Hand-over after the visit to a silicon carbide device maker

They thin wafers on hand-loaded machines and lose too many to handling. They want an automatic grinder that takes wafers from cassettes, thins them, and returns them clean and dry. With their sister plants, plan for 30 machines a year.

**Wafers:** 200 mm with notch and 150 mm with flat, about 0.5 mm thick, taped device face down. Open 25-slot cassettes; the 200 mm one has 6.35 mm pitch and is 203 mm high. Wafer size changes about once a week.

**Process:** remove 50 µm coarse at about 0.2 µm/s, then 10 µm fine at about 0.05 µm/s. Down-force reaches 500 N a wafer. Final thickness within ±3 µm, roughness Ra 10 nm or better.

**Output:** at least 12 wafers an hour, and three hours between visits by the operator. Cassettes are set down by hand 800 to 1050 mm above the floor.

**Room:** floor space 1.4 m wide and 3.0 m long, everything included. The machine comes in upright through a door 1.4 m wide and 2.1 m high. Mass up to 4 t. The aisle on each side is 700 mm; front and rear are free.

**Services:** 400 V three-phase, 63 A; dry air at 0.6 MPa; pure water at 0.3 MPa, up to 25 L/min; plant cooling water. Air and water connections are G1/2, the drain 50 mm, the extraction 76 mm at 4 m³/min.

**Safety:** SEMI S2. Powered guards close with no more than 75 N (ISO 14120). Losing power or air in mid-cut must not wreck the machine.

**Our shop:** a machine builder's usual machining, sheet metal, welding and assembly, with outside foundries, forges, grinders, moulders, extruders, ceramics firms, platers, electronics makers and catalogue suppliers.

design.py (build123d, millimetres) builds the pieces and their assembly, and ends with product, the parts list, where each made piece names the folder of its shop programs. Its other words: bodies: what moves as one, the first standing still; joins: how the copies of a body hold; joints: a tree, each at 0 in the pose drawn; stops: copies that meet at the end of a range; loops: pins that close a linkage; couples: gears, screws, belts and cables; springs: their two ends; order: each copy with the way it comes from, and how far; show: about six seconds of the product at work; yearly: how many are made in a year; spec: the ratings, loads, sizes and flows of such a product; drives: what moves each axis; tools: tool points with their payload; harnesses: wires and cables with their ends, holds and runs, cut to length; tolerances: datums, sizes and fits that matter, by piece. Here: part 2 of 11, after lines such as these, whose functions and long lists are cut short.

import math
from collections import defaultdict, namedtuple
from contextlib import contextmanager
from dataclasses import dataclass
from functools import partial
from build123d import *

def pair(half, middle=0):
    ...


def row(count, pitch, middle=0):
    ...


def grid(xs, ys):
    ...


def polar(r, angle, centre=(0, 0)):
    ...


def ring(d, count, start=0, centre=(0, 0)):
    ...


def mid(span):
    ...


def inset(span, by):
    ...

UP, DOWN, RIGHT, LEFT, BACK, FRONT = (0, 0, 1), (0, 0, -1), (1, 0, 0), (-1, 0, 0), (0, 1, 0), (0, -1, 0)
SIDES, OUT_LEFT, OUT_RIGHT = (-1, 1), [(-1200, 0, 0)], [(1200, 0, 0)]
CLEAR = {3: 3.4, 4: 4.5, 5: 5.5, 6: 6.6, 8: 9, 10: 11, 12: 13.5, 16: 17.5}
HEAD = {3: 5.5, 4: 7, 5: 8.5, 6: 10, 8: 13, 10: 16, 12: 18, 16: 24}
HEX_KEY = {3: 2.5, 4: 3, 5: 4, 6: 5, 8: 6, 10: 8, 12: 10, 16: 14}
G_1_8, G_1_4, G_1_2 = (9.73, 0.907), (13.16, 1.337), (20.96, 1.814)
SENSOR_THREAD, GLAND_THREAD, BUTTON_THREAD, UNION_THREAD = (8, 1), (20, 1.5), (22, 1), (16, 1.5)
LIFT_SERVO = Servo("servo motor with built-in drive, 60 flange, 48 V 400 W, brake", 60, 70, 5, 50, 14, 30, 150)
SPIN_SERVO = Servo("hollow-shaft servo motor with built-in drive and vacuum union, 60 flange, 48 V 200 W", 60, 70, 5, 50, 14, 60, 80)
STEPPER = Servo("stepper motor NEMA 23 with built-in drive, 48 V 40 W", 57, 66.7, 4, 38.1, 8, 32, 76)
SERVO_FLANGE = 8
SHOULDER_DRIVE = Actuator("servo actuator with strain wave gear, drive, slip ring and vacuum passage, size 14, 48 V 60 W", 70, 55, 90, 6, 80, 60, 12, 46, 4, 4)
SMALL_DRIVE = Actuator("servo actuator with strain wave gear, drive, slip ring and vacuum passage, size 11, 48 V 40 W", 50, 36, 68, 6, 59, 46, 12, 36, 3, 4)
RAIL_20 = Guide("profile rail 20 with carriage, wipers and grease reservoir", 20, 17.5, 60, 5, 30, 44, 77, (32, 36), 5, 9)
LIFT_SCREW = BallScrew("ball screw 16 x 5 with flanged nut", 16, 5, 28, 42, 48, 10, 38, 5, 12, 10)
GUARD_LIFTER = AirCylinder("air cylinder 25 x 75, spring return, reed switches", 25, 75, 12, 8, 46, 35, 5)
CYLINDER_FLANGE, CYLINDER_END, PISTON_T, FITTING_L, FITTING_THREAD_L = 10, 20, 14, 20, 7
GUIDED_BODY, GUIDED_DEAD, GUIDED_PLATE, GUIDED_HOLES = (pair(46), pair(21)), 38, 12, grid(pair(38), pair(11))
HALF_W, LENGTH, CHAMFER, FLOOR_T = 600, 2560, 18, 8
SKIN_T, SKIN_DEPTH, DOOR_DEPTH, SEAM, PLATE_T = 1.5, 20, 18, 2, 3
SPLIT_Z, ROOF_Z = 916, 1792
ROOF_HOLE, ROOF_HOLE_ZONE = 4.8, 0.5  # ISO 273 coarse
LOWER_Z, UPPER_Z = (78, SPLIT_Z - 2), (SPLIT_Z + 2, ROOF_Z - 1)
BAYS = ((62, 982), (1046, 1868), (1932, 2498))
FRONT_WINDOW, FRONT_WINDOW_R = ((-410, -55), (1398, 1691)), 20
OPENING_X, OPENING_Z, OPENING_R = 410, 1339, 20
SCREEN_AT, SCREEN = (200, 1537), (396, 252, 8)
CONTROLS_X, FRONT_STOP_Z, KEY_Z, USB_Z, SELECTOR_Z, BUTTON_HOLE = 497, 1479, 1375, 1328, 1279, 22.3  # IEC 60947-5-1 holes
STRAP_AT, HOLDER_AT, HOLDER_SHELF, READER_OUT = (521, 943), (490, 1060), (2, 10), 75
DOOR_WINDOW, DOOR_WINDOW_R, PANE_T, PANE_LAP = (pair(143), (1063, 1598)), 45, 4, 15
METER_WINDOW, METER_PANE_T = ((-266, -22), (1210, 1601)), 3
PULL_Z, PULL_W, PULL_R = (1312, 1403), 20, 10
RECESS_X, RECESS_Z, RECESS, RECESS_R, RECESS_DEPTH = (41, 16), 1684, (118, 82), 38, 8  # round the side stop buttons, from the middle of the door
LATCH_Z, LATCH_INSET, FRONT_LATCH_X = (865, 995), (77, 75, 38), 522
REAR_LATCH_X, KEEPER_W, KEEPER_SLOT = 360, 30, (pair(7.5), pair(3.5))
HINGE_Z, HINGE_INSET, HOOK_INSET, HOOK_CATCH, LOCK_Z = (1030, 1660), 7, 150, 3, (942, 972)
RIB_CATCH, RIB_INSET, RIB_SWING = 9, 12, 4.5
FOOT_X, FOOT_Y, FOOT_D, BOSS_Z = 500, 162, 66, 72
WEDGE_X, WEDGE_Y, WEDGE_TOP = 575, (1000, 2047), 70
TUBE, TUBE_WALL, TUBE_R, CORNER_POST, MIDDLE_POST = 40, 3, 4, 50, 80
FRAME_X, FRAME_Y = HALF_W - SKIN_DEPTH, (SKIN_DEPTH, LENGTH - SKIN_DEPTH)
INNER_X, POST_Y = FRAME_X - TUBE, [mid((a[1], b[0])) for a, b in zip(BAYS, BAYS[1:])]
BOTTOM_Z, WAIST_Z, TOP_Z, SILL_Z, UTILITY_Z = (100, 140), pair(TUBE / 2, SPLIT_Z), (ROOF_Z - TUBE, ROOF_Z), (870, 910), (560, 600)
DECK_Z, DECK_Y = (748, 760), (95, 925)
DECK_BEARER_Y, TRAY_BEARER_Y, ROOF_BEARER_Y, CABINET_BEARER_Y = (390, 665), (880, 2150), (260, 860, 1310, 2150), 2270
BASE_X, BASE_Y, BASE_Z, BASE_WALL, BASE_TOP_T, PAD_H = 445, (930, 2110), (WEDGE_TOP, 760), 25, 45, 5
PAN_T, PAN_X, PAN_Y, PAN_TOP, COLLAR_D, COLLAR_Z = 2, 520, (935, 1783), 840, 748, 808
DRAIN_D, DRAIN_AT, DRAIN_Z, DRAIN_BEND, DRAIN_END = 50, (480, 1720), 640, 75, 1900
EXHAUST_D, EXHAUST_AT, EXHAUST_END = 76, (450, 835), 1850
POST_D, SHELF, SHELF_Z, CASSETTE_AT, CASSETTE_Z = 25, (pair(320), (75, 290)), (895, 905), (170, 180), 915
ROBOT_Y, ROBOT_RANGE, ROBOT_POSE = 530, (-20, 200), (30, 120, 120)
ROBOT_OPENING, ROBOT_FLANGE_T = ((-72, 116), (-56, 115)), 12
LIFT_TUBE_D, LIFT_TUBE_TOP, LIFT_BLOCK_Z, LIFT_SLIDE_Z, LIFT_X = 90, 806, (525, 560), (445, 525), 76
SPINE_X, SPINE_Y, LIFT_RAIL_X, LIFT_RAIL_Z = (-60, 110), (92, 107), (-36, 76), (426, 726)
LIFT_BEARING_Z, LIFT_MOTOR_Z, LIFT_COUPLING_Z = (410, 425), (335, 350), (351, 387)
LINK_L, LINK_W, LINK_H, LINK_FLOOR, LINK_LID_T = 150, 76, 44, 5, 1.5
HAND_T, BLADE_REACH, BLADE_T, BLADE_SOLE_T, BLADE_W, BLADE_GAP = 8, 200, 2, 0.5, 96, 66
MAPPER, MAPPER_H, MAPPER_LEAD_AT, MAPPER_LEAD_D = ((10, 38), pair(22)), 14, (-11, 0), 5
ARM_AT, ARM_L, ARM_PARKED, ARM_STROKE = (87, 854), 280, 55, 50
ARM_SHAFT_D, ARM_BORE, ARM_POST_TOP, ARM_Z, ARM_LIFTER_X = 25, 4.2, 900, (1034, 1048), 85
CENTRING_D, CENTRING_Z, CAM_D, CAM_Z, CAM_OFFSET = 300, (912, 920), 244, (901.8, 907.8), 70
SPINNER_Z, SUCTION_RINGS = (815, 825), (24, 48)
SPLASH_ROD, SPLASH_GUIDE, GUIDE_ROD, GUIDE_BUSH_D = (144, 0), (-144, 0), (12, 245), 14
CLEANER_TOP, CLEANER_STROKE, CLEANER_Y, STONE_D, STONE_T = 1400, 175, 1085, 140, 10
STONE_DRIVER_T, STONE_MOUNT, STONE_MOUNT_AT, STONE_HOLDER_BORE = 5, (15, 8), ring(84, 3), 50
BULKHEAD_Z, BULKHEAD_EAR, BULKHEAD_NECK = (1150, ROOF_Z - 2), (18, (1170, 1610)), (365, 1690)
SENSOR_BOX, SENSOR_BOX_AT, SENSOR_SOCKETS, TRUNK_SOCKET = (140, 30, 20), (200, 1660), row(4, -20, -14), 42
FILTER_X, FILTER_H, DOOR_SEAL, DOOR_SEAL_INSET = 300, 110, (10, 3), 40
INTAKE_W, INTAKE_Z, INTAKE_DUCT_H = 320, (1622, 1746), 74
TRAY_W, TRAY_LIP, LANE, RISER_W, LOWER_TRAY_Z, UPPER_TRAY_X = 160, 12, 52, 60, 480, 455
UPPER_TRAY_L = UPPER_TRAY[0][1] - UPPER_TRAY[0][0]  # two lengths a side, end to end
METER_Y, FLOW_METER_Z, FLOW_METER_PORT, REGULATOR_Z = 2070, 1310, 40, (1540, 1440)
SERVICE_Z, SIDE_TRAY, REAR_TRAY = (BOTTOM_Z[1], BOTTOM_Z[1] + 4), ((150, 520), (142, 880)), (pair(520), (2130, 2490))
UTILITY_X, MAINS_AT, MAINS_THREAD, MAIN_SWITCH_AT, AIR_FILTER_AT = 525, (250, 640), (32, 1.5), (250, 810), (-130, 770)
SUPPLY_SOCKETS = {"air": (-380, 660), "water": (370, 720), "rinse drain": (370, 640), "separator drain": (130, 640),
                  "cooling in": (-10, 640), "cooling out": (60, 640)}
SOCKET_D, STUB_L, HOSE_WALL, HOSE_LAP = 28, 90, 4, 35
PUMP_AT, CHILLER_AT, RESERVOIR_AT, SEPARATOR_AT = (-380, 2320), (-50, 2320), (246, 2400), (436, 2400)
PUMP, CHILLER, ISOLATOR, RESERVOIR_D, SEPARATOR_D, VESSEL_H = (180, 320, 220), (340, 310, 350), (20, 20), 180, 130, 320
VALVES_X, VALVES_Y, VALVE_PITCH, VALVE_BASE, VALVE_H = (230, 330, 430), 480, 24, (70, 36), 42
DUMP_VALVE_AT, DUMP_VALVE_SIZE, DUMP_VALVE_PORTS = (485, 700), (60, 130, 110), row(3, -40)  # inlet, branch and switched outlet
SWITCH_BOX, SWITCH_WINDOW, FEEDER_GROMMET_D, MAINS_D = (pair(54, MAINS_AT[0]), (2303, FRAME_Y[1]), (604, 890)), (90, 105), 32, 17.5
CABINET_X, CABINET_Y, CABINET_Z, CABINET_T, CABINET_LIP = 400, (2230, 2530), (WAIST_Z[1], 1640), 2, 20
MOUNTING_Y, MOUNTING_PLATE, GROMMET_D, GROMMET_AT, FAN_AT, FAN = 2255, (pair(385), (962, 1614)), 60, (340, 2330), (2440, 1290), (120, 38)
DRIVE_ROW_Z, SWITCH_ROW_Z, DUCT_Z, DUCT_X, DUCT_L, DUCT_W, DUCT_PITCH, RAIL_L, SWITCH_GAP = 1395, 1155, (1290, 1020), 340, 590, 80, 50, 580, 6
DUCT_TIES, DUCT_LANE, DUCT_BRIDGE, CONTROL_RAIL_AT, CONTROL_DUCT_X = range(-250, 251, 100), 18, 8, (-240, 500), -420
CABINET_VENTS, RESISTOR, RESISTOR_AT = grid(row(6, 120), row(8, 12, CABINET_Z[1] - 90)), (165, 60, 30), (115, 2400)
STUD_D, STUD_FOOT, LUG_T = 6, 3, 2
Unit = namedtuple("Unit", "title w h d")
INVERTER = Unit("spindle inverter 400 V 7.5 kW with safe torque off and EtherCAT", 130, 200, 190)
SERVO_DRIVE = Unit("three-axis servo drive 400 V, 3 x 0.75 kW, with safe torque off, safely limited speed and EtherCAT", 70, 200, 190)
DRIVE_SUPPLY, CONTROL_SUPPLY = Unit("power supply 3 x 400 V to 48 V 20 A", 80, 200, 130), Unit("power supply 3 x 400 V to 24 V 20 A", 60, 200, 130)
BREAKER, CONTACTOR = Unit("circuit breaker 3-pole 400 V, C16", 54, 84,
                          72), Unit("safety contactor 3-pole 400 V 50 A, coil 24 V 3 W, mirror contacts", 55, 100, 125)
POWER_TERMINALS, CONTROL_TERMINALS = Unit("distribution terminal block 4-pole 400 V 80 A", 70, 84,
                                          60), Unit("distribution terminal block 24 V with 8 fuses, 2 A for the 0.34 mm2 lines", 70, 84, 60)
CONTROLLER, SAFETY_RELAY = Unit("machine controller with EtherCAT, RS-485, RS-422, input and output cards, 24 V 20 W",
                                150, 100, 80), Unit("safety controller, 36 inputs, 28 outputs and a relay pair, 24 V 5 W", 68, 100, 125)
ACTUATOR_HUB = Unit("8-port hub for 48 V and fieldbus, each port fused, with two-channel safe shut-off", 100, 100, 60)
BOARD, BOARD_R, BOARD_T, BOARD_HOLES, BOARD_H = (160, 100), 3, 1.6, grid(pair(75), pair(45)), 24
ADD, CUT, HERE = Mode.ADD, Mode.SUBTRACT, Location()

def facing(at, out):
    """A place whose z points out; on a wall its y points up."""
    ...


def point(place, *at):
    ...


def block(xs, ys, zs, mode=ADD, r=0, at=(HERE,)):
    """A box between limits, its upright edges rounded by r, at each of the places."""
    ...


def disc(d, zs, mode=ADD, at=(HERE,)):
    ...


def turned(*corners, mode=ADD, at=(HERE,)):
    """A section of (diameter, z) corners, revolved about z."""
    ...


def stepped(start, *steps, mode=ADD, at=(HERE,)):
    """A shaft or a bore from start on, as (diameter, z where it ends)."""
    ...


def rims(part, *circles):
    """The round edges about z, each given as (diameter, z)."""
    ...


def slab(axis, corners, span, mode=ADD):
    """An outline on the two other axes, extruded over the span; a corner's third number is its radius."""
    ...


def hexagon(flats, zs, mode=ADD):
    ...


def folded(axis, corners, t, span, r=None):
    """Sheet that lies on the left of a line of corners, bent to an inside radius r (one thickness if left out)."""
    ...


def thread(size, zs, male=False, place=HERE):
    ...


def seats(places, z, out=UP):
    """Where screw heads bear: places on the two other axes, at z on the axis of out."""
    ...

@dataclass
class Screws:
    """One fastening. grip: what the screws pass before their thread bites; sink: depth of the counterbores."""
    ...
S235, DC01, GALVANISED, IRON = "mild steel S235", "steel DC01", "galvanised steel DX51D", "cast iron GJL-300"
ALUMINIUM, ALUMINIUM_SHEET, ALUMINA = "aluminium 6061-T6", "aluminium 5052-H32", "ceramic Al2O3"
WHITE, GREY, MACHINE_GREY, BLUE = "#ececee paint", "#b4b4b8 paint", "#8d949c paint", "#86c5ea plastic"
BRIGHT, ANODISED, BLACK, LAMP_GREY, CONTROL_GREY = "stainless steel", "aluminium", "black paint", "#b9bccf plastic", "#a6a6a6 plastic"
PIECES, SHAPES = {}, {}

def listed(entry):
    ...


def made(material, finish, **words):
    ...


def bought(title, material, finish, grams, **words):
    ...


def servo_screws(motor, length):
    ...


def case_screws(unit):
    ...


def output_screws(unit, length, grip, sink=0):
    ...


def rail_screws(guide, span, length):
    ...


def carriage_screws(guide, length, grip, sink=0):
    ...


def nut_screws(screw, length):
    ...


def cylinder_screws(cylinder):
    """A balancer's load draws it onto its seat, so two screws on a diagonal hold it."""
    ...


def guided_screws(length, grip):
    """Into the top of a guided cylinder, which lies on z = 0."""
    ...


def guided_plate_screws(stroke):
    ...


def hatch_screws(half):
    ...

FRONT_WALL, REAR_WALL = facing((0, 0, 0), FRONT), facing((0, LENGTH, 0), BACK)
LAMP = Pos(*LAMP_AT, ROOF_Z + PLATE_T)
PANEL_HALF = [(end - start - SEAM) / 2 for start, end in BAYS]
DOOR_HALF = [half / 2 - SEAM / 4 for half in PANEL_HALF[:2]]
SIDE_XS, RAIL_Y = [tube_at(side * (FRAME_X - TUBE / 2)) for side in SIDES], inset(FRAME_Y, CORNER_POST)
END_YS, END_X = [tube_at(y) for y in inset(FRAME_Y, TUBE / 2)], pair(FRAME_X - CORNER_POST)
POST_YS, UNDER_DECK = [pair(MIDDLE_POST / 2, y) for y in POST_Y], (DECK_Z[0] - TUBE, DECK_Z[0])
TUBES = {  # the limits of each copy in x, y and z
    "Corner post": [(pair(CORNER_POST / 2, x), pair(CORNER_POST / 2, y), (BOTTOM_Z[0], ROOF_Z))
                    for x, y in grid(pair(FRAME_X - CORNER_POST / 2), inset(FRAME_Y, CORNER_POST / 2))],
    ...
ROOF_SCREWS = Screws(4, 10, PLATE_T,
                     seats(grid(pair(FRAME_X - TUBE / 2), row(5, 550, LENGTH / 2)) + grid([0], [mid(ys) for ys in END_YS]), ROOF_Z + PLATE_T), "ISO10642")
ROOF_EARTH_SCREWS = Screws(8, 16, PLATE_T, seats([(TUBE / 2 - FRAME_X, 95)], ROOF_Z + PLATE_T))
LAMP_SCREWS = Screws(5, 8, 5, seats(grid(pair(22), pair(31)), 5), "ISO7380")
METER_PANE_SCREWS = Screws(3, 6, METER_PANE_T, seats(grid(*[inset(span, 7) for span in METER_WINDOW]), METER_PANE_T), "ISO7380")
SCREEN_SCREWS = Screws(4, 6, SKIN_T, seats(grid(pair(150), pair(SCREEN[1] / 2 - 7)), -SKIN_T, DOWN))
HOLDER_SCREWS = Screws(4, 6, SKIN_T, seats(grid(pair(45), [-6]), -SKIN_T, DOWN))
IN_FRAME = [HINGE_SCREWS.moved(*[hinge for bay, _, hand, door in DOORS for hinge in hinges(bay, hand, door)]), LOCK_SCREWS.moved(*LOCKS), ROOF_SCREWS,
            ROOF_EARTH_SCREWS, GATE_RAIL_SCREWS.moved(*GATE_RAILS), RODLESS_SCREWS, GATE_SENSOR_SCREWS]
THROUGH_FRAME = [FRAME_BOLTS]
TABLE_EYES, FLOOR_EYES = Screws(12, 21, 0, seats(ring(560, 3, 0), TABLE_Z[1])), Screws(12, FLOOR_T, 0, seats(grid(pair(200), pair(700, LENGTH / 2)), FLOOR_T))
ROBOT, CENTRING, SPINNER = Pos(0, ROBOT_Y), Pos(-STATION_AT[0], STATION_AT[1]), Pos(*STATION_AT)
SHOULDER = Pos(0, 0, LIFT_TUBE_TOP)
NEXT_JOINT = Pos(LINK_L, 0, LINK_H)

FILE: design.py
UPPER_ARM = ROBOT * SHOULDER * Pos(0, 0, SHOULDER_DRIVE.height) * Rot(0, 0, ROBOT_POSE[0])
FOREARM = UPPER_ARM * NEXT_JOINT * Pos(0, 0, SMALL_DRIVE.height) * Rot(0, 0, ROBOT_POSE[1])
HAND = FOREARM * NEXT_JOINT * Pos(0, 0, SMALL_DRIVE.height) * Rot(0, 0, ROBOT_POSE[2])
UNDER_OUTPUT = Pos(0, 0, -SMALL_DRIVE.height)
LIFT_RAILS = [facing((x, SPINE_Y[0], 0), FRONT) for x in LIFT_RAIL_X]
LIFT_SLIDE_Y = SPINE_Y[0] - RAIL_20.height - 12, SPINE_Y[0] - RAIL_20.height
LIFT_NUT, LIFT_MOTOR = facing((LIFT_X, 0, LIFT_BLOCK_Z[0]), DOWN), Pos(LIFT_X, 0, LIFT_MOTOR_Z[0]) * Rot(0, 0, 180)
ARMS = [Pos(side * ARM_AT[0], ARM_AT[1]) * Rot(0, 0, 90 - 90 * side) for side in SIDES]
ARM_LIFTER = Pos(ARM_LIFTER_X, 0, DECK_Z[0]) * Rot(0, 0, 90)
ARM_DRIVE = Pos(0, 0, DECK_Z[0] - ARM_STROKE - GUIDED_DEAD - GUIDED_PLATE)
STEPPER_SEAT, SPIN_MOTOR, SPLASH_LIFTER = Pos(0, 0, DECK_Z[0]), Pos(0, 0, SPINNER_Z[0]), Pos(*SPLASH_ROD, DECK_Z[0])
CLEANER_LIFTER = Pos(0, POST_Y[0], CLEANER_TOP)
CLEANER_DRIVE = facing((0, CLEANER_Y, CLEANER_TOP - CLEANER_STROKE - GUIDED_DEAD - GUIDED_PLATE - 10), DOWN)
SPRAYS = [Pos(0, 908) * Rot(0, 0, 90), Pos(500, 905) * Rot(0, 0, 150), SPINNER * Pos(*polar(185, -50)) * Rot(0, 0, 130)]  # chuck, brush, spinner
SHELF_POSTS, CENTRING_POSTS, SPINNER_POSTS = grid(pair(300), (125, 265)), ring(274, 3, 30), [polar(75, angle) for angle in (-25, 90, 205)]


def post_screws(places, top):
    """One from under the deck, one flush in the plate on top."""
    return Screws(6, 25, DECK_Z[1] - DECK_Z[0], seats(places, DECK_Z[0], DOWN)), Screws(6, 20, top[1] - top[0], seats(places, top[1]), "ISO10642")


DECK_SCREWS = Screws(6, 20, DECK_Z[1] - DECK_Z[0], seats(grid(pair(FRAME_X - TUBE / 2), pair(340, 540)) + grid(pair(160), DECK_BEARER_Y[:1]), DECK_Z[1]))
SHELF_SCREWS, CENTRING_SCREWS, SPINNER_SCREWS = post_screws(SHELF_POSTS, SHELF_Z), post_screws(CENTRING_POSTS,
                                                                                               CENTRING_Z), post_screws(SPINNER_POSTS, SPINNER_Z)
NEST_SCREWS = Screws(6, 20, CASSETTE_Z - SHELF_Z[1], seats(grid(pair(60), [40]), CASSETTE_Z), "ISO10642")
ROBOT_SCREWS = Screws(6, 20, ROBOT_FLANGE_T - 2, seats(grid(inset(ROBOT_OPENING[0], -10), (-40, 85)), DECK_Z[1] + ROBOT_FLANGE_T - 2), sink=2)
SPINE_SCREWS = Screws(6, 25, ROBOT_FLANGE_T - 2, seats(grid(row(3, 65, mid(SPINE_X)), [mid(SPINE_Y)]), DECK_Z[1] + ROBOT_FLANGE_T - 2), sink=2)
LIFT_RAIL_SCREWS = rail_screws(RAIL_20, LIFT_RAIL_Z, 20)
LIFT_SLIDE_SCREWS = carriage_screws(RAIL_20, 20, 12).moved(*[rail * Pos(0, mid(LIFT_SLIDE_Z)) for rail in LIFT_RAILS])
LIFT_BLOCK_SCREWS = Screws(6, 40, 28, seats(grid((-36, 20, 76), [mid(LIFT_SLIDE_Y)]), LIFT_BLOCK_Z[0] + 28), sink=7)
LIFT_TUBE_SCREWS = Screws(5, 45, LIFT_BLOCK_Z[1] - LIFT_BLOCK_Z[0], seats(ring(SHOULDER_DRIVE.circle, 4, 45), LIFT_BLOCK_Z[0], DOWN))
LIFT_NUT_SCREWS, LIFT_MOTOR_SCREWS = nut_screws(LIFT_SCREW, 20).moved(LIFT_NUT), servo_screws(LIFT_SERVO, 20).moved(LIFT_MOTOR)
LIFT_SUPPORT_SCREWS = Screws(4, 20, 10, seats(ring(46, 4, 45, (LIFT_X, 0)), LIFT_BEARING_Z[1] + 10))
LIFT_PLATE_SCREWS = Screws(6, 25, SPINE_Y[1] - SPINE_Y[0], seats(grid(pair(22, LIFT_X), (mid(LIFT_MOTOR_Z), mid(LIFT_BEARING_Z))), SPINE_Y[1], BACK))
SHOULDER_SCREWS, JOINT_SCREWS = case_screws(SHOULDER_DRIVE).moved(SHOULDER), case_screws(SMALL_DRIVE)
LINK_SCREWS = {unit: output_screws(unit, 10, LINK_FLOOR).moved(UNDER_OUTPUT) for unit in (SHOULDER_DRIVE, SMALL_DRIVE)}
LID_SCREWS = Screws(3, 6, LINK_LID_T, seats([(4 - LINK_W / 2, 0), *grid([90], pair(LINK_W / 2 - 4))], LINK_H + LINK_LID_T), "ISO7380")
HAND_SCREWS = output_screws(SMALL_DRIVE, 8, 4, HAND_T - 4).moved(UNDER_OUTPUT)
BLADE_SCREWS = Screws(4, 10, BLADE_T + PLATE_T, seats([(-20, 0), *grid([45], pair(16))], HAND_T + BLADE_T + PLATE_T), "ISO7380")
MAPPER_SEAT = Pos(0, 0, HAND_T + BLADE_T + PLATE_T)
MAPPER_SCREWS = Screws(3, 12, 9.5, seats(grid([mid(MAPPER[0])], pair(12)), 9.5), sink=MAPPER_H - 9.5)
ARM_LIFTER_SCREWS, ARM_BRACKET_SCREWS = guided_screws(20, DECK_Z[1] - DECK_Z[0]).moved(ARM_LIFTER), guided_plate_screws(ARM_STROKE).moved(ARM_LIFTER)
ARM_POST_SCREWS = Screws(5, 20, 10, seats(ring(62, 3, 60), DECK_Z[1] + 10))
OUTPUT_SCREWS = output_screws(SMALL_DRIVE, 10, 5)
ARM_SCREWS = Screws(4, 25, ARM_Z[1] - ARM_Z[0], seats(ring(16.5, 3, 60), ARM_Z[1]))
STEPPER_SCREWS, SPIN_MOTOR_SCREWS = servo_screws(STEPPER, 20).moved(STEPPER_SEAT), servo_screws(SPIN_SERVO, 16).moved(SPIN_MOTOR)
CAM_SCREWS = Screws(4, 12, CAM_Z[1] - CAM_Z[0], seats(ring(28, 3), CAM_Z[1]), "ISO10642")
CAM_HUB_SCREWS = Screws(5, 8, -1, seats([(0, DECK_Z[0] + STEPPER.out - 8)], STEPPER.shaft / 2 + 7.5, RIGHT), "ISO4026")
SPIN_CHUCK_SCREWS = Screws(5, 8, -1, seats([(0, SPINNER_Z[0] + SPIN_SERVO.out - 8)], SPIN_SERVO.shaft / 2 + 7.5, RIGHT), "ISO4026")
BOWL_SCREWS, BOWL_DRAIN = Screws(5, 20, SPINNER_Z[1] - SPINNER_Z[0], seats(ring(110, 3, 30), SPINNER_Z[0], DOWN)), (0, 105)
SPLASH_LIFTER_SCREWS = cylinder_screws(GUARD_LIFTER).moved(SPLASH_LIFTER)
CLEANER_SCREWS, CLEANER_BRACKET_SCREWS = guided_screws(50, TUBE).moved(CLEANER_LIFTER), guided_plate_screws(CLEANER_STROKE).moved(CLEANER_LIFTER)
STONE_SCREWS = Screws(4, 10, STONE_DRIVER_T, seats(STONE_MOUNT_AT, SMALL_DRIVE.height, DOWN), "ISO7380")
STONE_STUDS = Screws(4, 5, 0, seats(STONE_MOUNT_AT, SMALL_DRIVE.height + STONE_DRIVER_T + STONE_MOUNT[1], DOWN))
BULKHEAD, FILTER_UNIT = facing((0, POST_YS[0][0], 0), FRONT), Pos(0, mid(ROOF_BEARER_Y), TOP_Z[0])
SENSOR_BOXES = [facing((side * SENSOR_BOX_AT[0], POST_YS[0][0], SENSOR_BOX_AT[1]), BACK) * Rot(0, 0, 90 + 90 * side) for side in SIDES]
SENSOR_BOX_SCREWS = Screws(4, 12, PLATE_T, seats(grid(pair(SENSOR_BOX[0] / 2 - 8), [0]), -PLATE_T, DOWN))
FILTER_Y = pair((ROOF_BEARER_Y[1] - ROOF_BEARER_Y[0]) / 2)
BULKHEAD_SCREWS = Screws(5, 10, PLATE_T, seats(grid(pair(INNER_X + 10), inset(BULKHEAD_EAR[1], 30)), PLATE_T), "ISO7380")
FILTER_SCREWS = Screws(6, 12, PLATE_T, seats(grid(pair(FILTER_X - 50), FILTER_Y), -PLATE_T, DOWN), "ISO7380")
IN_FRAME += [DECK_SCREWS, BULKHEAD_SCREWS.moved(BULKHEAD), FILTER_SCREWS.moved(FILTER_UNIT)]
THROUGH_FRAME += [CLEANER_SCREWS]


def along(origin, way, out):
    return Plane(origin, x_dir=way, z_dir=out).location


HANDS = dict(zip(SIDES, ("left", "right")))
TRAYS = {  # piece and place; x runs along the tray, the cables lie on its +z
    **{f"lower {hand}": ("Lower tray", along((side * INNER_X, 0, LOWER_TRAY_Z), BACK, (-side, 0, 0))) for side, hand in HANDS.items()},
    **{f"{run} {hand}": ("Upper tray", along((side * UPPER_TRAY_X, k * UPPER_TRAY_L, TOP_Z[0]), BACK, DOWN))
       for k, run in enumerate(("upper", "rear upper")) for side, hand in HANDS.items()},
    "floor": ("Cross tray", along((0, TRAY_BEARER_Y[0] + TUBE / 2, BOTTOM_Z[1] + TRAY_W / 2), RIGHT, FRONT)),
    "front": ("Cross tray", along((0, FRAME_Y[0] + TRAY_W / 2, TOP_Z[0]), RIGHT, DOWN)),
    "roof": ("Cross tray", along((0, ROOF_BEARER_Y[2] + (TUBE - TRAY_W) / 2, TOP_Z[0]), RIGHT, DOWN)),
    **{name: ("Cable riser", along((side * INNER_X, RAIL_Y[0] + RISER_W / 2, z), UP, (-side, 0, 0)))
       for name, side, z in (("low riser", -1, BOTTOM_Z[0]), ("left riser", -1, SPLIT_Z + 1), ("right riser", 1, SPLIT_Z + 1))},
}
METERS = facing((INNER_X, 0, 0), RIGHT)
FLOW_METERS, REGULATORS = [METERS * Pos(y, FLOW_METER_Z) for y in row(3, 60, METER_Y)], [METERS * Pos(METER_Y, z) for z in REGULATOR_Z]
UTILITIES = facing((0, FRAME_Y[1], 0), BACK)


def on_utilities(x, z):
    return facing((x, FRAME_Y[1], z), BACK)


STUBS = {DRAIN_D: on_utilities(DRAIN_AT[0], DRAIN_Z), EXHAUST_D: on_utilities(*EXHAUST_AT)}
SOCKETS = {name: on_utilities(*at) for name, at in SUPPLY_SOCKETS.items()}
MAINS, MAIN_SWITCH, AIR_FILTER = on_utilities(*MAINS_AT), on_utilities(*MAIN_SWITCH_AT), facing((AIR_FILTER_AT[0], FRAME_Y[1], AIR_FILTER_AT[1]), FRONT)
REAR_OPENINGS = [(d + 24, tuple(point(REAR_WALL.inverse() * place)[:2]))
                 for d, place in (*STUBS.items(), *grid([SOCKET_D], SOCKETS.values()), (46, MAINS), (66, MAIN_SWITCH))]
PUMP_SEAT, CHILLER_SEAT = (Pos(*at, SERVICE_Z[1] + ISOLATOR[1]) for at in (PUMP_AT, CHILLER_AT))
RESERVOIR, SEPARATOR = (Pos(*at, SERVICE_Z[1]) for at in (RESERVOIR_AT, SEPARATOR_AT))
AIR_VALVES, VACUUM_VALVES, WATER_VALVES = VALVE_BANKS = [Pos(x, VALVES_Y, SERVICE_Z[1]) for x in VALVES_X]
DUMP_VALVE = Pos(*DUMP_VALVE_AT, SERVICE_Z[1])
SWITCH_LID = facing((SWITCH_BOX[0][0] - PAN_T, mid(SWITCH_BOX[1]), mid(SWITCH_BOX[2])), LEFT)
FEEDER_GROMMET = Pos(MAINS_AT[0], GROMMET_AT[1], SWITCH_BOX[2][1] - PAN_T)
MOUNTING = facing((0, MOUNTING_Y, 0), BACK)


def in_cabinet(x, z):
    return facing((x, MOUNTING_Y, z), BACK)


def side_by_side(place, units, gap):
    """Name, unit and place of each, in a row that is centred on the place."""
    widths = [unit.w + gap for _, unit in units.values()]
    return {key: (name, unit, place * Pos(sum(widths[:k]) + (widths[k] - sum(widths)) / 2, 0)) for k, (key, (name, unit)) in enumerate(units.items())}


SWITCH_RAIL, CONTROL_RAIL = in_cabinet(0, SWITCH_ROW_Z), along((*CONTROL_RAIL_AT, SERVICE_Z[1]), BACK, UP)
DRIVE_ROW = side_by_side(in_cabinet(0, DRIVE_ROW_Z + INVERTER.h / 2), {
    "T2": ("Spindle inverter", INVERTER), "G1": ("Control supply", CONTROL_SUPPLY), "G2": ("Drive supply", DRIVE_SUPPLY),
    "T3": ("Servo drive", SERVO_DRIVE), "T4": ("Servo drive", SERVO_DRIVE), "T1": ("Spindle inverter", INVERTER)}, 8)
SWITCH_ROW = side_by_side(SWITCH_RAIL, {
    "X1": ("Power terminals", POWER_TERMINALS), **{f"K{n}": ("Contactor", CONTACTOR) for n in (1, 2)},
    **{f"F{n}": ("Circuit breaker", BREAKER) for n in range(1, 6)}, "X2": ("Power terminals", POWER_TERMINALS)}, SWITCH_GAP)
BOARD_CARRIER = Unit("rail carrier for a 160 x 100 board", BOARD[0] + 4, BOARD[1] + 4, BOARD_H)

CONTROL_ROW = side_by_side(CONTROL_RAIL, {
    "A2": ("Safety controller", SAFETY_RELAY), "A1": ("Machine controller", CONTROLLER), "X3": ("Control terminals", CONTROL_TERMINALS),
    "A3": ("Board carrier", BOARD_CARRIER), "A4": ("Actuator hub", ACTUATOR_HUB)}, 5)
BOARD_SEAT = CONTROL_ROW["A3"][2] * Pos(0, 0, BOARD_H)
DUCTS = {"upper duct": in_cabinet(0, DUCT_Z[0]), "lower duct": in_cabinet(0, DUCT_Z[1]),
         **{f"{hand} duct": along((side * DUCT_X, MOUNTING_Y, DUCT_Z[0] - 15), UP, BACK) for side, hand in HANDS.items()},
         "control duct": along((CONTROL_DUCT_X, CONTROL_RAIL_AT[1], SERVICE_Z[1]), BACK, UP)}
*CABINET_DUCTS, CONTROL_DUCT = DUCTS.values()
CABINET_SIDES = [Pos(side * (CABINET_X + CABINET_T / 2), 0) for side in SIDES]
FANS = [facing((side * CABINET_X, *FAN_AT), (side, 0, 0)) for side in SIDES]
RESISTORS = [Pos(side * RESISTOR_AT[0], RESISTOR_AT[1], CABINET_Z[1]) * Rot(0, 0, 90 - 90 * side) for side in SIDES]
EARTH_STUDS = {  # the one in the switch box, and the others by the copy that each stands on
    "inlet": facing((MAINS_AT[0] - 36, FRAME_Y[1], MAINS_AT[1] + 20), FRONT),
    "Utility plate-1": facing((60, FRAME_Y[1], 840), FRONT), "Rear bearer-2": facing((-130, mid(END_YS[1]), WAIST_Z[0]), DOWN),
    "Mounting plate-1": in_cabinet(200, DUCT_Z[0] + 65), "Cabinet shell-1": Pos(100, 2430, CABINET_Z[0] + CABINET_T),
    "Cabinet lid-1": facing((-150, CABINET_Y[1], 1080), FRONT), "Middle post-2": facing((-INNER_X, POST_Y[1], 840), RIGHT),
    "Base-1": Pos(25 - BASE_X, 2060, BASE_Z[1]), "Pan back-1": facing((-470, PAN_Y[1] + PAN_T, 1000), BACK)}
GROMMETS = [Pos(x, GROMMET_AT[1], z) for x, z in (*grid(pair(GROMMET_AT[0]), (CABINET_Z[0], CABINET_Z[1] - CABINET_T)), (MAINS_AT[0], CABINET_Z[0]))]

UTILITY_SCREWS = Screws(6, 12, PLATE_T, seats(grid((-450, 0, 400), (mid(UTILITY_Z), WAIST_Z[0] + 10)), FRAME_Y[1] + PLATE_T, BACK), "ISO7380")
AIR_FILTER_SCREWS = Screws(5, 10, 4, seats(grid(pair(45), [42]), 4))
FLOW_METER_SCREWS = Screws(4, 8, PAN_T, seats(grid([0], pair(20)), -PAN_T, DOWN))
PUMP_SCREWS, CHILLER_SCREWS = (Screws(6, 12, 5, seats(grid(pair(w / 2 + 9), pair(length / 2 - 30)), 5)) for w, length, _ in (PUMP, CHILLER))
ISOLATOR_STUDS = Screws(6, 8, 0, [seat * Pos(0, 0, -screws.grip - ISOLATOR[1])
                                  for screws in (PUMP_SCREWS.moved(PUMP_SEAT), CHILLER_SCREWS.moved(CHILLER_SEAT)) for seat in screws.at])
RESERVOIR_SCREWS, SEPARATOR_SCREWS = (Screws(6, 12, 5, seats(ring(d + 16, 3, -90), 5)) for d in (RESERVOIR_D, SEPARATOR_D))
VALVE_SCREWS = Screws(5, 12, 6, seats(grid([0], pair(4 * VALVE_PITCH + 24)), 6))
DUMP_VALVE_SCREWS, SWITCH_LID_SCREWS = Screws(5, 12, 6, seats(grid([0], pair(DUMP_VALVE_SIZE[1] / 2 + 10)), 6)), hatch_screws(SWITCH_WINDOW)
CABINET_SCREWS = Screws(6, 12, CABINET_T, seats(grid(pair(150), (CABINET_BEARER_Y, CABINET_Y[1] - 16)), CABINET_Z[0] + CABINET_T), "ISO7380")
CABINET_LID_SCREWS = Screws(4, 8, SKIN_T, seats(grid(pair(300), inset(CABINET_Z, 12)), CABINET_Y[1] + SKIN_T, BACK), "ISO7380")
MOUNTING_SCREWS = Screws(8, 16, PLATE_T, seats(grid(pair(280), (mid(DUCT_Z) - 75, DUCT_Z[0] + 65)), MOUNTING_Y, BACK))
RESISTOR_SCREWS, BASE_STUD = Screws(4, 8, 3, seats(grid([0], pair(RESISTOR[1] / 2 + 7)), 3)), Screws(STUD_D, 10, 0, [EARTH_STUDS["Base-1"]])
FAN_SCREWS = Screws(4, 10, CABINET_T, seats(ring(105 * math.sqrt(2), 2, 45), CABINET_T), "ISO7380")
EAR_SCREWS = Screws(5, 10, 3, seats(grid([0], pair(INVERTER.h / 2 + 8)), 3))
DIN_RAIL_SCREWS, DUCT_SCREWS = Screws(5, 8, 1, seats(grid(pair(240), [0]), 1), "ISO7380"), Screws(5, 8, 2, seats(grid(pair(240), [0]), 2), "ISO7380")
BOARD_SCREWS = Screws(3, 6, BOARD_T, seats(BOARD_HOLES, BOARD_T), "ISO7380")
IN_FRAME += [UTILITY_SCREWS, CABINET_SCREWS]


# ---- Standard parts ----
def make_screw(standard, d, length):
    with BuildPart() as screw:
        if standard == "ISO4762":
            stepped(-length, (d, 0), (HEAD[d], d))
            hexagon(HEX_KEY[d], (0.45 * d, d), CUT)
        elif standard == "ISO7380":
            turned((0, -length), (d, -length), (d, 0), (1.9 * d, 0), (1.72 * d, 0.22 * d), (0.8 * d, 0.55 * d), (0, 0.55 * d))
            hexagon(0.6 * d, (0.2 * d, 0.55 * d), CUT)
        elif standard == "ISO10642":
            turned((0, -length), (d, -length), (d, -0.62 * d), (2.24 * d, 0), (0, 0))
            hexagon(0.6 * d, (-0.4 * d, 0), CUT)
        else:
            disc(d, (-length, 0))
            hexagon(d / 2, (-0.45 * d, 0), CUT)
    return screw.part


def plain_ring(d, bore, zs):
    with BuildPart() as part:
        disc(d, zs)
        disc(bore, zs, CUT)
    return part.part


def o_ring(bore, cord):
    with BuildPart() as seal:
        Torus((bore + cord) / 2, cord / 2)
    return seal.part


def mount_threads(size, stud):
    return [thread(stud.d, (0, -stud.length), male=True), thread(stud.d, (size[1], size[1] - stud.length - 2))]


def rubber_mount(size, stud):
    """It stands on z = 0, with its stud below and its tapped socket on top."""
    d, height = size
    with BuildPart() as mount:
        stepped(-stud.length, (stud.d, 0), (d, height))
        disc(stud.d, (height - stud.length - 2, height), CUT)
    return mount.part


def dowel_pin(d, length):
    with BuildPart() as pin:
        disc(d, (0, length))
        chamfer(rims(pin, (d, 0), (d, length)), d / 10)
    return pin.part


def servo_case(motor):
    """The flange's face lies on z = 0, the shaft points to +z."""
    square = pair(motor.square / 2)
    with BuildPart() as case:
        block(square, square, (-motor.length, 0), r=4)
        block(pair(motor.screw + 4, 3), pair(motor.screw + 4, 3), (-motor.length, -SERVO_FLANGE), CUT,
              at=[Pos(*at) * Rot(0, 0, 90 * k) for k, at in enumerate(ring(motor.circle, 4, 45))])
        disc(motor.spigot - 0.02, (0, 3))
        disc(motor.shaft + 0.1, (20 - motor.length, 3), CUT)
        disc(motor.square / 2 + 0.1, (24.95 - motor.length, -14.95), CUT)
        servo_screws(motor, 0).clear()
        if motor is SPIN_SERVO:
            disc(4, (-motor.length, 0), CUT)
    return case.part


def servo_shaft(motor, flat=False):
    with BuildPart() as shaft:
        stepped(21 - motor.length, (motor.shaft, 25 - motor.length), (motor.square / 2, -15), (motor.shaft, motor.out))
        if flat:
            block((motor.shaft / 2 - 0.5, motor.shaft), pair(motor.shaft), (motor.out - 18, motor.out), CUT)
        if motor is SPIN_SERVO:
            disc(4, (-motor.length, motor.out), CUT)
    return shaft.part


def actuator_case(unit):
    """The underside of the flange lies on z = 0."""
    with BuildPart() as case:
        stepped(-unit.length, (unit.body - 0.04, 0), (unit.flange, unit.flange_t))
        stepped(-16.05, (0.8 * unit.body + 0.1, -3.95), (0.6 * unit.body + 0.1, unit.flange_t), mode=CUT)
        case_screws(unit).clear()
    return case.part


def output_taps(unit):
    return output_screws(unit, 0, 0), unit.height - unit.flange_t - 0.5


def output_threads(unit):
    screws, depth = output_taps(unit)
    return screws.threads(depth=depth)


def actuator_output(unit):
    screws, depth = output_taps(unit)
    with BuildPart() as output:
        stepped(-16, (0.8 * unit.body, -4), (0.6 * unit.body, unit.height - depth), (unit.output, unit.height))
        screws.tap(depth=depth)
    return output.part


def rail_section(guide, play=0):
    w, h = guide.rail_w / 2 + play, guide.rail_h
    right = [(w, 0), (w, 0.4 * h), (w - 0.12 * h, 0.55 * h), (w, 0.7 * h), (w, h + play)]
    return right + [(-x, z) for x, z in right[::-1]]


def profile_rail(guide, span, screws):
    """It lies on z = 0 and runs along y."""
    with BuildPart() as rail:
        slab("Y", rail_section(guide), span)
        screws.clear()
    return rail.part


def carriage_threads(guide):
    return carriage_screws(guide, 0, 0).threads(depth=guide.bite)


def carriage(guide):
    with BuildPart() as runner:
        block(pair(guide.width / 2), pair(0.36 * guide.length), (guide.rail_h / 4, guide.height))
        block(pair(guide.width / 2 - 1), pair(guide.length / 2), (guide.rail_h / 4, guide.height - 1))
        slab("Y", rail_section(guide, 0.04), pair(guide.length / 2), CUT)
        carriage_screws(guide, 0, 0).tap(depth=guide.bite)
    return runner.part


def ball_nut(screw):
    """The flange bears on z = 0, the body runs to -z."""
    with BuildPart() as nut:
        stepped(screw.flange_t - screw.nut_l, (screw.nut - 0.04, 0), (screw.flange, screw.flange_t))
        disc(screw.d + 0.1, pair(screw.nut_l), CUT)
        nut_screws(screw, 0).clear()
    return nut.part


def coupling(d, zs, bores):
    with BuildPart() as part:
        stepped(zs[0], (d, mid(zs) - 4), (d - 6, mid(zs) + 4), (d, zs[1]))
        stepped(zs[0], (bores[0], mid(zs)), (bores[1], zs[1]), mode=CUT)
        for hub in ((zs[0], mid(zs) - 5), (mid(zs) + 5, zs[1])):
            block((0, d), pair(0.5), hub, CUT)
    return part.part


def cylinder_length(cylinder):
    return cylinder.stroke + PISTON_T + 2 * CYLINDER_END


def cylinder_barrel(cylinder):
    """The front flange lies on z = 0, the rod points to +z."""
    square, length = pair(cylinder.square / 2), cylinder_length(cylinder)
    with BuildPart() as barrel:
        block(square, square, (-CYLINDER_FLANGE, 0), r=5)
        disc(cylinder.bore + 8, (-length, 0))
        stepped(CYLINDER_END - length, (cylinder.bore, -CYLINDER_END), (cylinder.rod + 0.1, 0), mode=CUT)
        cylinder_screws(cylinder).clear()
    return barrel.part


def cylinder_rod(cylinder, out, shoulder):
    """Run out by so much, the rod's shoulder stands at that height."""
    piston = CYLINDER_END - cylinder_length(cylinder) + out
    with BuildPart() as rod:
        stepped(piston, (cylinder.bore - 0.1, piston + PISTON_T), (cylinder.rod, shoulder), (cylinder.stud, shoulder + 1.5 * cylinder.stud))
    return rod.part


def guided_body(stroke):
    length = stroke + GUIDED_DEAD
    with BuildPart() as body:
        block(*GUIDED_BODY, (-length, 0), r=3)
        stepped(-length, (12.1, 12 - length), (25, -12), mode=CUT)
        disc(12.1, (-length, -4), CUT, grid(pair(26), [0]))
        guided_screws(0, 0).tap(depth=14)
    return body.part


def guided_slide(stroke):
    face = -stroke - GUIDED_DEAD - GUIDED_PLATE
    with BuildPart() as slide:
        block(*GUIDED_BODY, (face, face + GUIDED_PLATE - 1), r=3)
        stepped(face, (12, -12 - PISTON_T), (24.9, -12))
        disc(12, (face, -6), at=grid(pair(26), [0]))
        guided_plate_screws(stroke).tap()
    return slide.part


@bought(SMALL_DRIVE.title, "aluminium and steel", BLACK, 420)
def make_joint_actuator():
    return actuator_case(SMALL_DRIVE)


@bought(SMALL_DRIVE.title, "steel", "steel", 160, threads=output_threads(SMALL_DRIVE))
def make_joint_output():
    return actuator_output(SMALL_DRIVE)


@bought("inductive sensor M8 x 60, 24 V", "stainless steel", BRIGHT, 18, threads=[thread(SENSOR_THREAD, (0, -60), male=True)])
def make_limit_sensor():
    with BuildPart() as sensor:
        disc(SENSOR_THREAD[0], (-60, 0))
    return sensor.part


def push_in_fitting(size, tube):
    with BuildPart() as fitting:
        stepped(-FITTING_THREAD_L, (size[0], 0), (tube + 5, FITTING_L - 3), (tube + 2, FITTING_L - 1.5), (tube + 5, FITTING_L))
        hexagon(round(size[0]) + 3, (0, 6))
        disc(round(tube * 2 / 3), pair(FITTING_L), CUT)
    return fitting.part


@bought("push-in fitting G1/8 for 8 mm tube, with seal", "stainless steel", BRIGHT, 12, threads=[thread(G_1_8, (0, -FITTING_THREAD_L), male=True)])
def make_small_fitting():
    return push_in_fitting(G_1_8, 8)


@bought("push-in fitting G1/2 for 12 mm tube, with seal", "stainless steel", BRIGHT, 45, threads=[thread(G_1_2, (0, -FITTING_THREAD_L), male=True)])
def make_large_fitting():
    return push_in_fitting(G_1_2, 12)


@bought("cable gland M20 x 1.5", "brass", "chrome", 35, threads=[thread(GLAND_THREAD, (0, -8), male=True)])
def make_cable_gland():
    with BuildPart() as gland:
        stepped(-8, (GLAND_THREAD[0], 0), (22, 20))
        hexagon(24, (0, 5))
        disc(12, (-8, 20), CUT)
    return gland.part


# ---- Floor plate and frame ----
def plan_outline():
    near, far = (CHAMFER, 0), (LENGTH - CHAMFER, LENGTH)
    right = [(HALF_W - CHAMFER, near[1]), (HALF_W, near[0]), (HALF_W, far[0]), (HALF_W - CHAMFER, far[1])]
    return right + [(-x, y) for x, y in right[::-1]]


@made(S235, GREY)
def make_floor_plate():
    with BuildPart() as plate:
        slab("Z", plan_outline(), (0, FLOOR_T))
        FLOOR_EYES.tap()  # for eye bolts
    return plate.part


@bought("levelling wedge 130 x 104, 40 kN", "cast iron", "#9b9b9b paint", 4200)
def make_levelling_wedge():
    height, screw = WEDGE_TOP - FLOOR_T, [facing((0, 0, 32), RIGHT)]
    with BuildPart() as wedge:
        block((-130, 0), pair(52), (0, 16))
        slab("Y", [(-125, 16), (-28, 16), (-28, 48), (-125, 40)], pair(38))
        slab("Y", [(-125, 40), (-28, 48), (0, 48), (0, height), (-125, height)], pair(52))
        stepped(-30, (24, -16), (18, 0), (30, 20), at=screw)
        disc(15, (8, 20), CUT, screw)
    return wedge.part


@bought("levelling foot M16 x 70, base 66", "steel", "black plastic", 260, threads=[thread(16, (36, 106), male=True)])
def make_levelling_foot():
    with BuildPart() as foot:
        turned((0, 0), (FOOT_D, 0), (FOOT_D, 16), (34, 30), (16, 30), (16, 106), (0, 106))
        hexagon(19, (30, 36))
    return foot.part


@listed({"bought": "ISO4032 M16"})
def make_foot_nut():
    with BuildPart() as nut:
        hexagon(24, (0, 14.8))
        disc(16, (0, 14.8), CUT)
    return nut.part


@made(S235, WHITE)
def make_foot_boss():
    return plain_ring(30, 16, (BOSS_Z, BOTTOM_Z[0]))


def tube_place(limits):
    """A tube is built along x, about its middle."""
    sizes = [high - low for low, high in limits]
    return Pos(*map(mid, limits)) * (HERE, Rot(0, 0, 90), Rot(0, -90, 0))[sizes.index(max(sizes))]


def frame_tube(name):
    corner = tube_place(TUBES[name][0]).inverse() * Pos(*[high for _, high in TUBES[name][0]])
    half, w, h = (abs(c) for c in point(corner))

    def met(screws, depth):
        """The seats of those screws that are within a copy of this tube at that depth."""
        return [tube_place(limits).inverse() * seat for limits in TUBES[name] for seat in screws.at
                if all(low < c < high for c, (low, high) in zip(point(seat, 0, 0, -depth), limits))]

    with BuildPart() as tube:
        with BuildSketch(Plane.YZ):
            RectangleRounded(2 * w, 2 * h, TUBE_R)
            RectangleRounded(2 * (w - TUBE_WALL), 2 * (h - TUBE_WALL), TUBE_R - TUBE_WALL, mode=CUT)
        extrude(amount=half, both=True)
        for screws in IN_FRAME:
            if at := met(screws, screws.grip + 1):
                disc(screws.d, screws.bite(TUBE_WALL), CUT, at)
        for screws in THROUGH_FRAME:
            if at := met(screws, 1):
                Screws(screws.d, screws.length, screws.grip, at, sink=screws.sink).clear()
        if name == "Foot bearer":
            disc(CLEAR[16], (-h, TUBE_WALL - h), CUT, grid(pair(FOOT_X), [0]))
    return tube.part


for tube_name in TUBES:
    PIECES[tube_name], SHAPES[tube_name] = {"folder": tube_name.lower().replace(" ", "_"), "material": S235, "finish": WHITE}, partial(frame_tube, tube_name)


# ---- Covers and panels ----
def channel(axis, across, span, depth):
    folded(axis, [(across[1], -depth), (across[1], 0), (across[0], 0), (across[0], -depth)], SKIN_T, span)


def flanged(half, zs, depth):
    """A panel with four flanges and open corners."""
    channel("Y", pair(half), inset(zs, 2 * SKIN_T), depth)
    channel("X", zs, inset(pair(half), 2 * SKIN_T), depth)


def wrapped(zs, flange):
    """An end cover, which runs round both chamfered corners."""
    depth = BAYS[0][0] - SEAM / 2
    right = [(HALF_W - flange, -depth), (HALF_W, -depth), (HALF_W, -CHAMFER), (HALF_W - CHAMFER, 0)][not flange:]
    folded("Y", right + [(-x, z) for x, z in right[::-1]], SKIN_T, zs)


def pierce(d, at):
    disc(d, (-SKIN_T, 0), CUT, at)


def cut_out(xs, ys, r, at=(HERE,)):
    block(xs, ys, (-SKIN_DEPTH, 0), CUT, r, at)


def latch_places(bay, level):
    return grid(pair(PANEL_HALF[bay] + SEAM / 2 - LATCH_INSET[bay]), [LATCH_Z[level]])


def side_panel(bay, level=0):
    with BuildPart() as panel:
        flanged(PANEL_HALF[bay], (LOWER_Z, UPPER_Z)[level], SKIN_DEPTH)
        pierce(BUTTON_HOLE, latch_places(bay, level))
        if bay == 2:  # notches where the long keepers cross the seam
            block(pair(KEEPER_W / 2 + 2), pair(TUBE / 2, SPLIT_Z), (-SKIN_DEPTH, PLATE_T + 1 - SKIN_DEPTH), CUT, at=[(x, 0) for x, _ in latch_places(bay, level)])
    return panel.part


def post_cover(zs):
    with BuildPart() as cover:
        channel("Y", pair((BAYS[1][0] - BAYS[0][1] - SEAM) / 2), zs, SKIN_DEPTH)
    return cover.part


@made(DC01, WHITE)
def make_lower_post_cover():
    return post_cover(LOWER_Z)


@made(DC01, WHITE)
def make_upper_post_cover():
    return post_cover(UPPER_Z)


@made(DC01, WHITE)
def make_upper_front_cover():
    with BuildPart() as cover:
        wrapped(UPPER_Z, SKIN_DEPTH)
        cut_out(*FRONT_WINDOW, FRONT_WINDOW_R)
        cut_out(pair(OPENING_X), (LOWER_Z[0], OPENING_Z), OPENING_R)
        cut_out(pair(SCREEN[0] / 2 - 14), pair(SCREEN[1] / 2 - 14), 2, [SCREEN_AT])
        pierce(BUTTON_HOLE, grid([CONTROLS_X], (FRONT_STOP_Z, KEY_Z, USB_Z, SELECTOR_Z)))
        pierce(8.3, [STRAP_AT])
        SCREEN_SCREWS.moved(Pos(*SCREEN_AT)).clear()
        HOLDER_SCREWS.moved(Pos(*HOLDER_AT)).clear()
    return cover.part


@made(DC01, WHITE)
def make_door_reveal():
    with BuildPart() as reveal:
        folded("Z", [(-OPENING_X, UPPER_Z[0]), (-OPENING_X, OPENING_Z), (OPENING_X, OPENING_Z), (OPENING_X, UPPER_Z[0])],
               SKIN_T, (-SKIN_DEPTH, -SKIN_T), OPENING_R)
    return reveal.part


@made(DC01, WHITE)
def make_lower_front_cover():
    with BuildPart() as cover:
        wrapped(LOWER_Z, 0)
        pierce(BUTTON_HOLE, grid(pair(FRONT_LATCH_X), LATCH_Z[:1]))
    return cover.part


@made(DC01, WHITE)
def make_cover_stiffener():
    """Spot welded behind the free edge of an end cover."""
    with BuildPart() as angle:
        folded("X", [(0, 3 - SKIN_DEPTH + SKIN_T), (0, -SKIN_T), (-20, -SKIN_T)], SKIN_T, pair(FRAME_X - 10))
    return angle.part


@made(DC01, WHITE)
def make_lower_rear_cover():
    with BuildPart() as cover:
        wrapped(LOWER_Z, 0)
        pierce(BUTTON_HOLE, grid(pair(REAR_LATCH_X), LATCH_Z[:1]))
        for d, at in REAR_OPENINGS:
            pierce(d, [at])
        cut_out(pair(60), pair(4), 0, grid(row(5, 150), row(8, 24, 340)))
    return cover.part


@made(DC01, WHITE)
def make_upper_rear_cover():
    with BuildPart() as cover:
        wrapped(UPPER_Z, 0)
        pierce(BUTTON_HOLE, grid(pair(FRONT_LATCH_X), LATCH_Z[1:]))
        cut_out(pair(52), pair(3.5), 0, CABINET_VENTS)  # the cabinet's fans blow the rear bay's air straight out
    return cover.part


@made(DC01, WHITE)
def make_handling_panel():
    return side_panel(0)


@made(DC01, WHITE)
def make_grinding_panel():
    return side_panel(1)


@made(DC01, WHITE)
def make_service_panel():
    return side_panel(2)


@made(DC01, WHITE)
def make_blind_panel():
    return side_panel(2, 1)


@made(DC01, WHITE)
def make_window_panel():
    with BuildPart() as panel:
        add(side_panel(2, 1))
        cut_out(*[inset(span, PANE_LAP) for span in METER_WINDOW], 5)
        METER_PANE_SCREWS.tap(depth=SKIN_T)
    return panel.part


@made(DC01, WHITE)
def make_panel_hook():
    """Welded into a lower panel; it lies on the bottom rail and catches behind it."""
    back = -SKIN_DEPTH - TUBE
    with BuildPart() as hook:
        slab("X", [(0, -SKIN_T), (30, -SKIN_T), (12, back - 4.5, 3), (-HOOK_CATCH, back - 4.5, 1), (-HOOK_CATCH, back), (0, back)], pair(PLATE_T / 2))
    return hook.part


@made(DC01, WHITE)
def make_panel_rib():
    """Welded into an upper panel. Its foot stands on the waist rail and so keeps its hook up behind the top rail, latched or not;
    the panel comes off only when its lower edge is pulled out."""
    back, web, foot, rail = -SKIN_DEPTH - TUBE, -DOOR_DEPTH, WAIST_Z[1], TOP_Z[0]
    hook = [(rail - 1, -SKIN_T), (rail - 1, back - 1), (rail + RIB_CATCH, back - 3), (rail + RIB_CATCH, back - 4.5), (rail - 12, back - 4.5, 3), (rail - 40, web, 10)]
    shoe = [(foot + 30, web, 10), (foot + 12, web - 18, 2), (foot + 3, web - 18), (foot, web - 10), (foot, -SKIN_T)]
    with BuildPart() as rib:
        slab("X", hook + shoe, pair(PLATE_T / 2))
    return rib.part


KEEPER_REACH = WAIST_Z[0] + 14 - LATCH_Z[0]
KEEPER_SLOTS = {"Latch keeper": [HERE], "Post keeper": [Rot(0, 0, 90)], "Long keeper": [HERE, Pos(0, LATCH_Z[1] - LATCH_Z[0])]}


def keeper(reach, slots):
    with BuildPart() as plate:
        block(pair(KEEPER_W / 2), (-KEEPER_W / 2, reach), (-SKIN_DEPTH, PLATE_T - SKIN_DEPTH), r=3)
        cut_out(*KEEPER_SLOT, 1, slots)
    return plate.part


@made(DC01, WHITE)
def make_latch_keeper():
    return keeper(KEEPER_REACH, KEEPER_SLOTS["Latch keeper"])


@made(DC01, WHITE)
def make_post_keeper():
    """It stands out sideways from a corner post, with its slot level."""
    return keeper(KEEPER_REACH, KEEPER_SLOTS["Post keeper"])


@made(DC01, WHITE)
def make_long_keeper():
    """It crosses the waist rail and takes the latches above and below it."""
    return keeper(LATCH_Z[1] - LATCH_Z[0] + KEEPER_W / 2, KEEPER_SLOTS["Long keeper"])


@bought("quarter-turn clamp latch with T key, 28 x 44", "zinc", "chrome", 51)
def make_latch_housing():
    with BuildPart() as housing:
        block(pair(14), pair(22), (0, 5), r=4)
        chamfer(housing.edges().group_by(Axis.Z)[-1], 1.5)
        block(pair(8), (-8, 14), (5, 7), r=3)
        stepped(-SKIN_DEPTH, (6, PLATE_T - SKIN_DEPTH), (BUTTON_THREAD[0], 0))
        block(pair(3), pair(6.5), (-SKIN_DEPTH - 3, -SKIN_DEPTH), r=2)
        block(pair(5), (7, 9.5), (5, 7), CUT)
        block(pair(1.2), (-4, 7), (5, 7), CUT)
    return housing.part


@made(ALUMINIUM_SHEET, WHITE)
def make_roof():
    with BuildPart() as roof:
        slab("Z", plan_outline(), (ROOF_Z, ROOF_Z + PLATE_T))
        ROOF_SCREWS.clear(hole=ROOF_HOLE)
        ROOF_EARTH_SCREWS.clear()
        LAMP_SCREWS.moved(LAMP).tap()
        disc(24, (-PLATE_T, 0), CUT, [LAMP])
    return roof.part


# ---- Doors and panes ----
def side_door(bay, hand, slots=()):
    half = DOOR_HALF[bay]
    with BuildPart() as door:
        flanged(half, UPPER_Z, DOOR_DEPTH)
        cut_out(pair(PULL_W, -hand * half), PULL_Z, PULL_R)
        if bay == 0:
            cut_out(*DOOR_WINDOW, DOOR_WINDOW_R)
        if slots:
            cut_out(pair(INTAKE_W / 4 - 6), pair(4), 0, slots)
        if hand < 0:
            cut_out(pair(RECESS[0] / 2, RECESS_X[bay]), pair(RECESS[1] / 2, RECESS_Z), RECESS_R)
    return door.part


@made(DC01, WHITE)
def make_left_glazed_door():
    return side_door(0, -1)


@made(DC01, WHITE)
def make_right_glazed_door():
    return side_door(0, 1)


@made(DC01, WHITE)
def make_intake_door():
    """The front door on the left side; the filter unit draws room air through its slots."""
    return side_door(0, 1, grid(pair(INTAKE_W / 4), row(8, 14, mid(INTAKE_Z))))


@made(DC01, WHITE)
def make_left_plain_door():
    return side_door(1, -1)


@made(DC01, WHITE)
def make_right_plain_door():
    return side_door(1, 1)


@made(ALUMINIUM, "#9b9b9b paint")
def make_door_pull():
    """Half a cup behind the notch in the door's edge, which lies at x = 0."""
    half, floor = (PULL_Z[1] - PULL_Z[0]) / 2, -DOOR_DEPTH - 0.5
    with BuildPart() as pull:
        block((0, PULL_W + 24), pair(half + 10), (floor - 2, -SKIN_T), r=3)
        block((0, 2 * SKIN_T + 0.5), pair(half + 10), (floor, 0), CUT)  # for the door's flange
        block((-PULL_W, PULL_W + 14), pair(half), (floor, 0), CUT, PULL_R)
    return pull.part
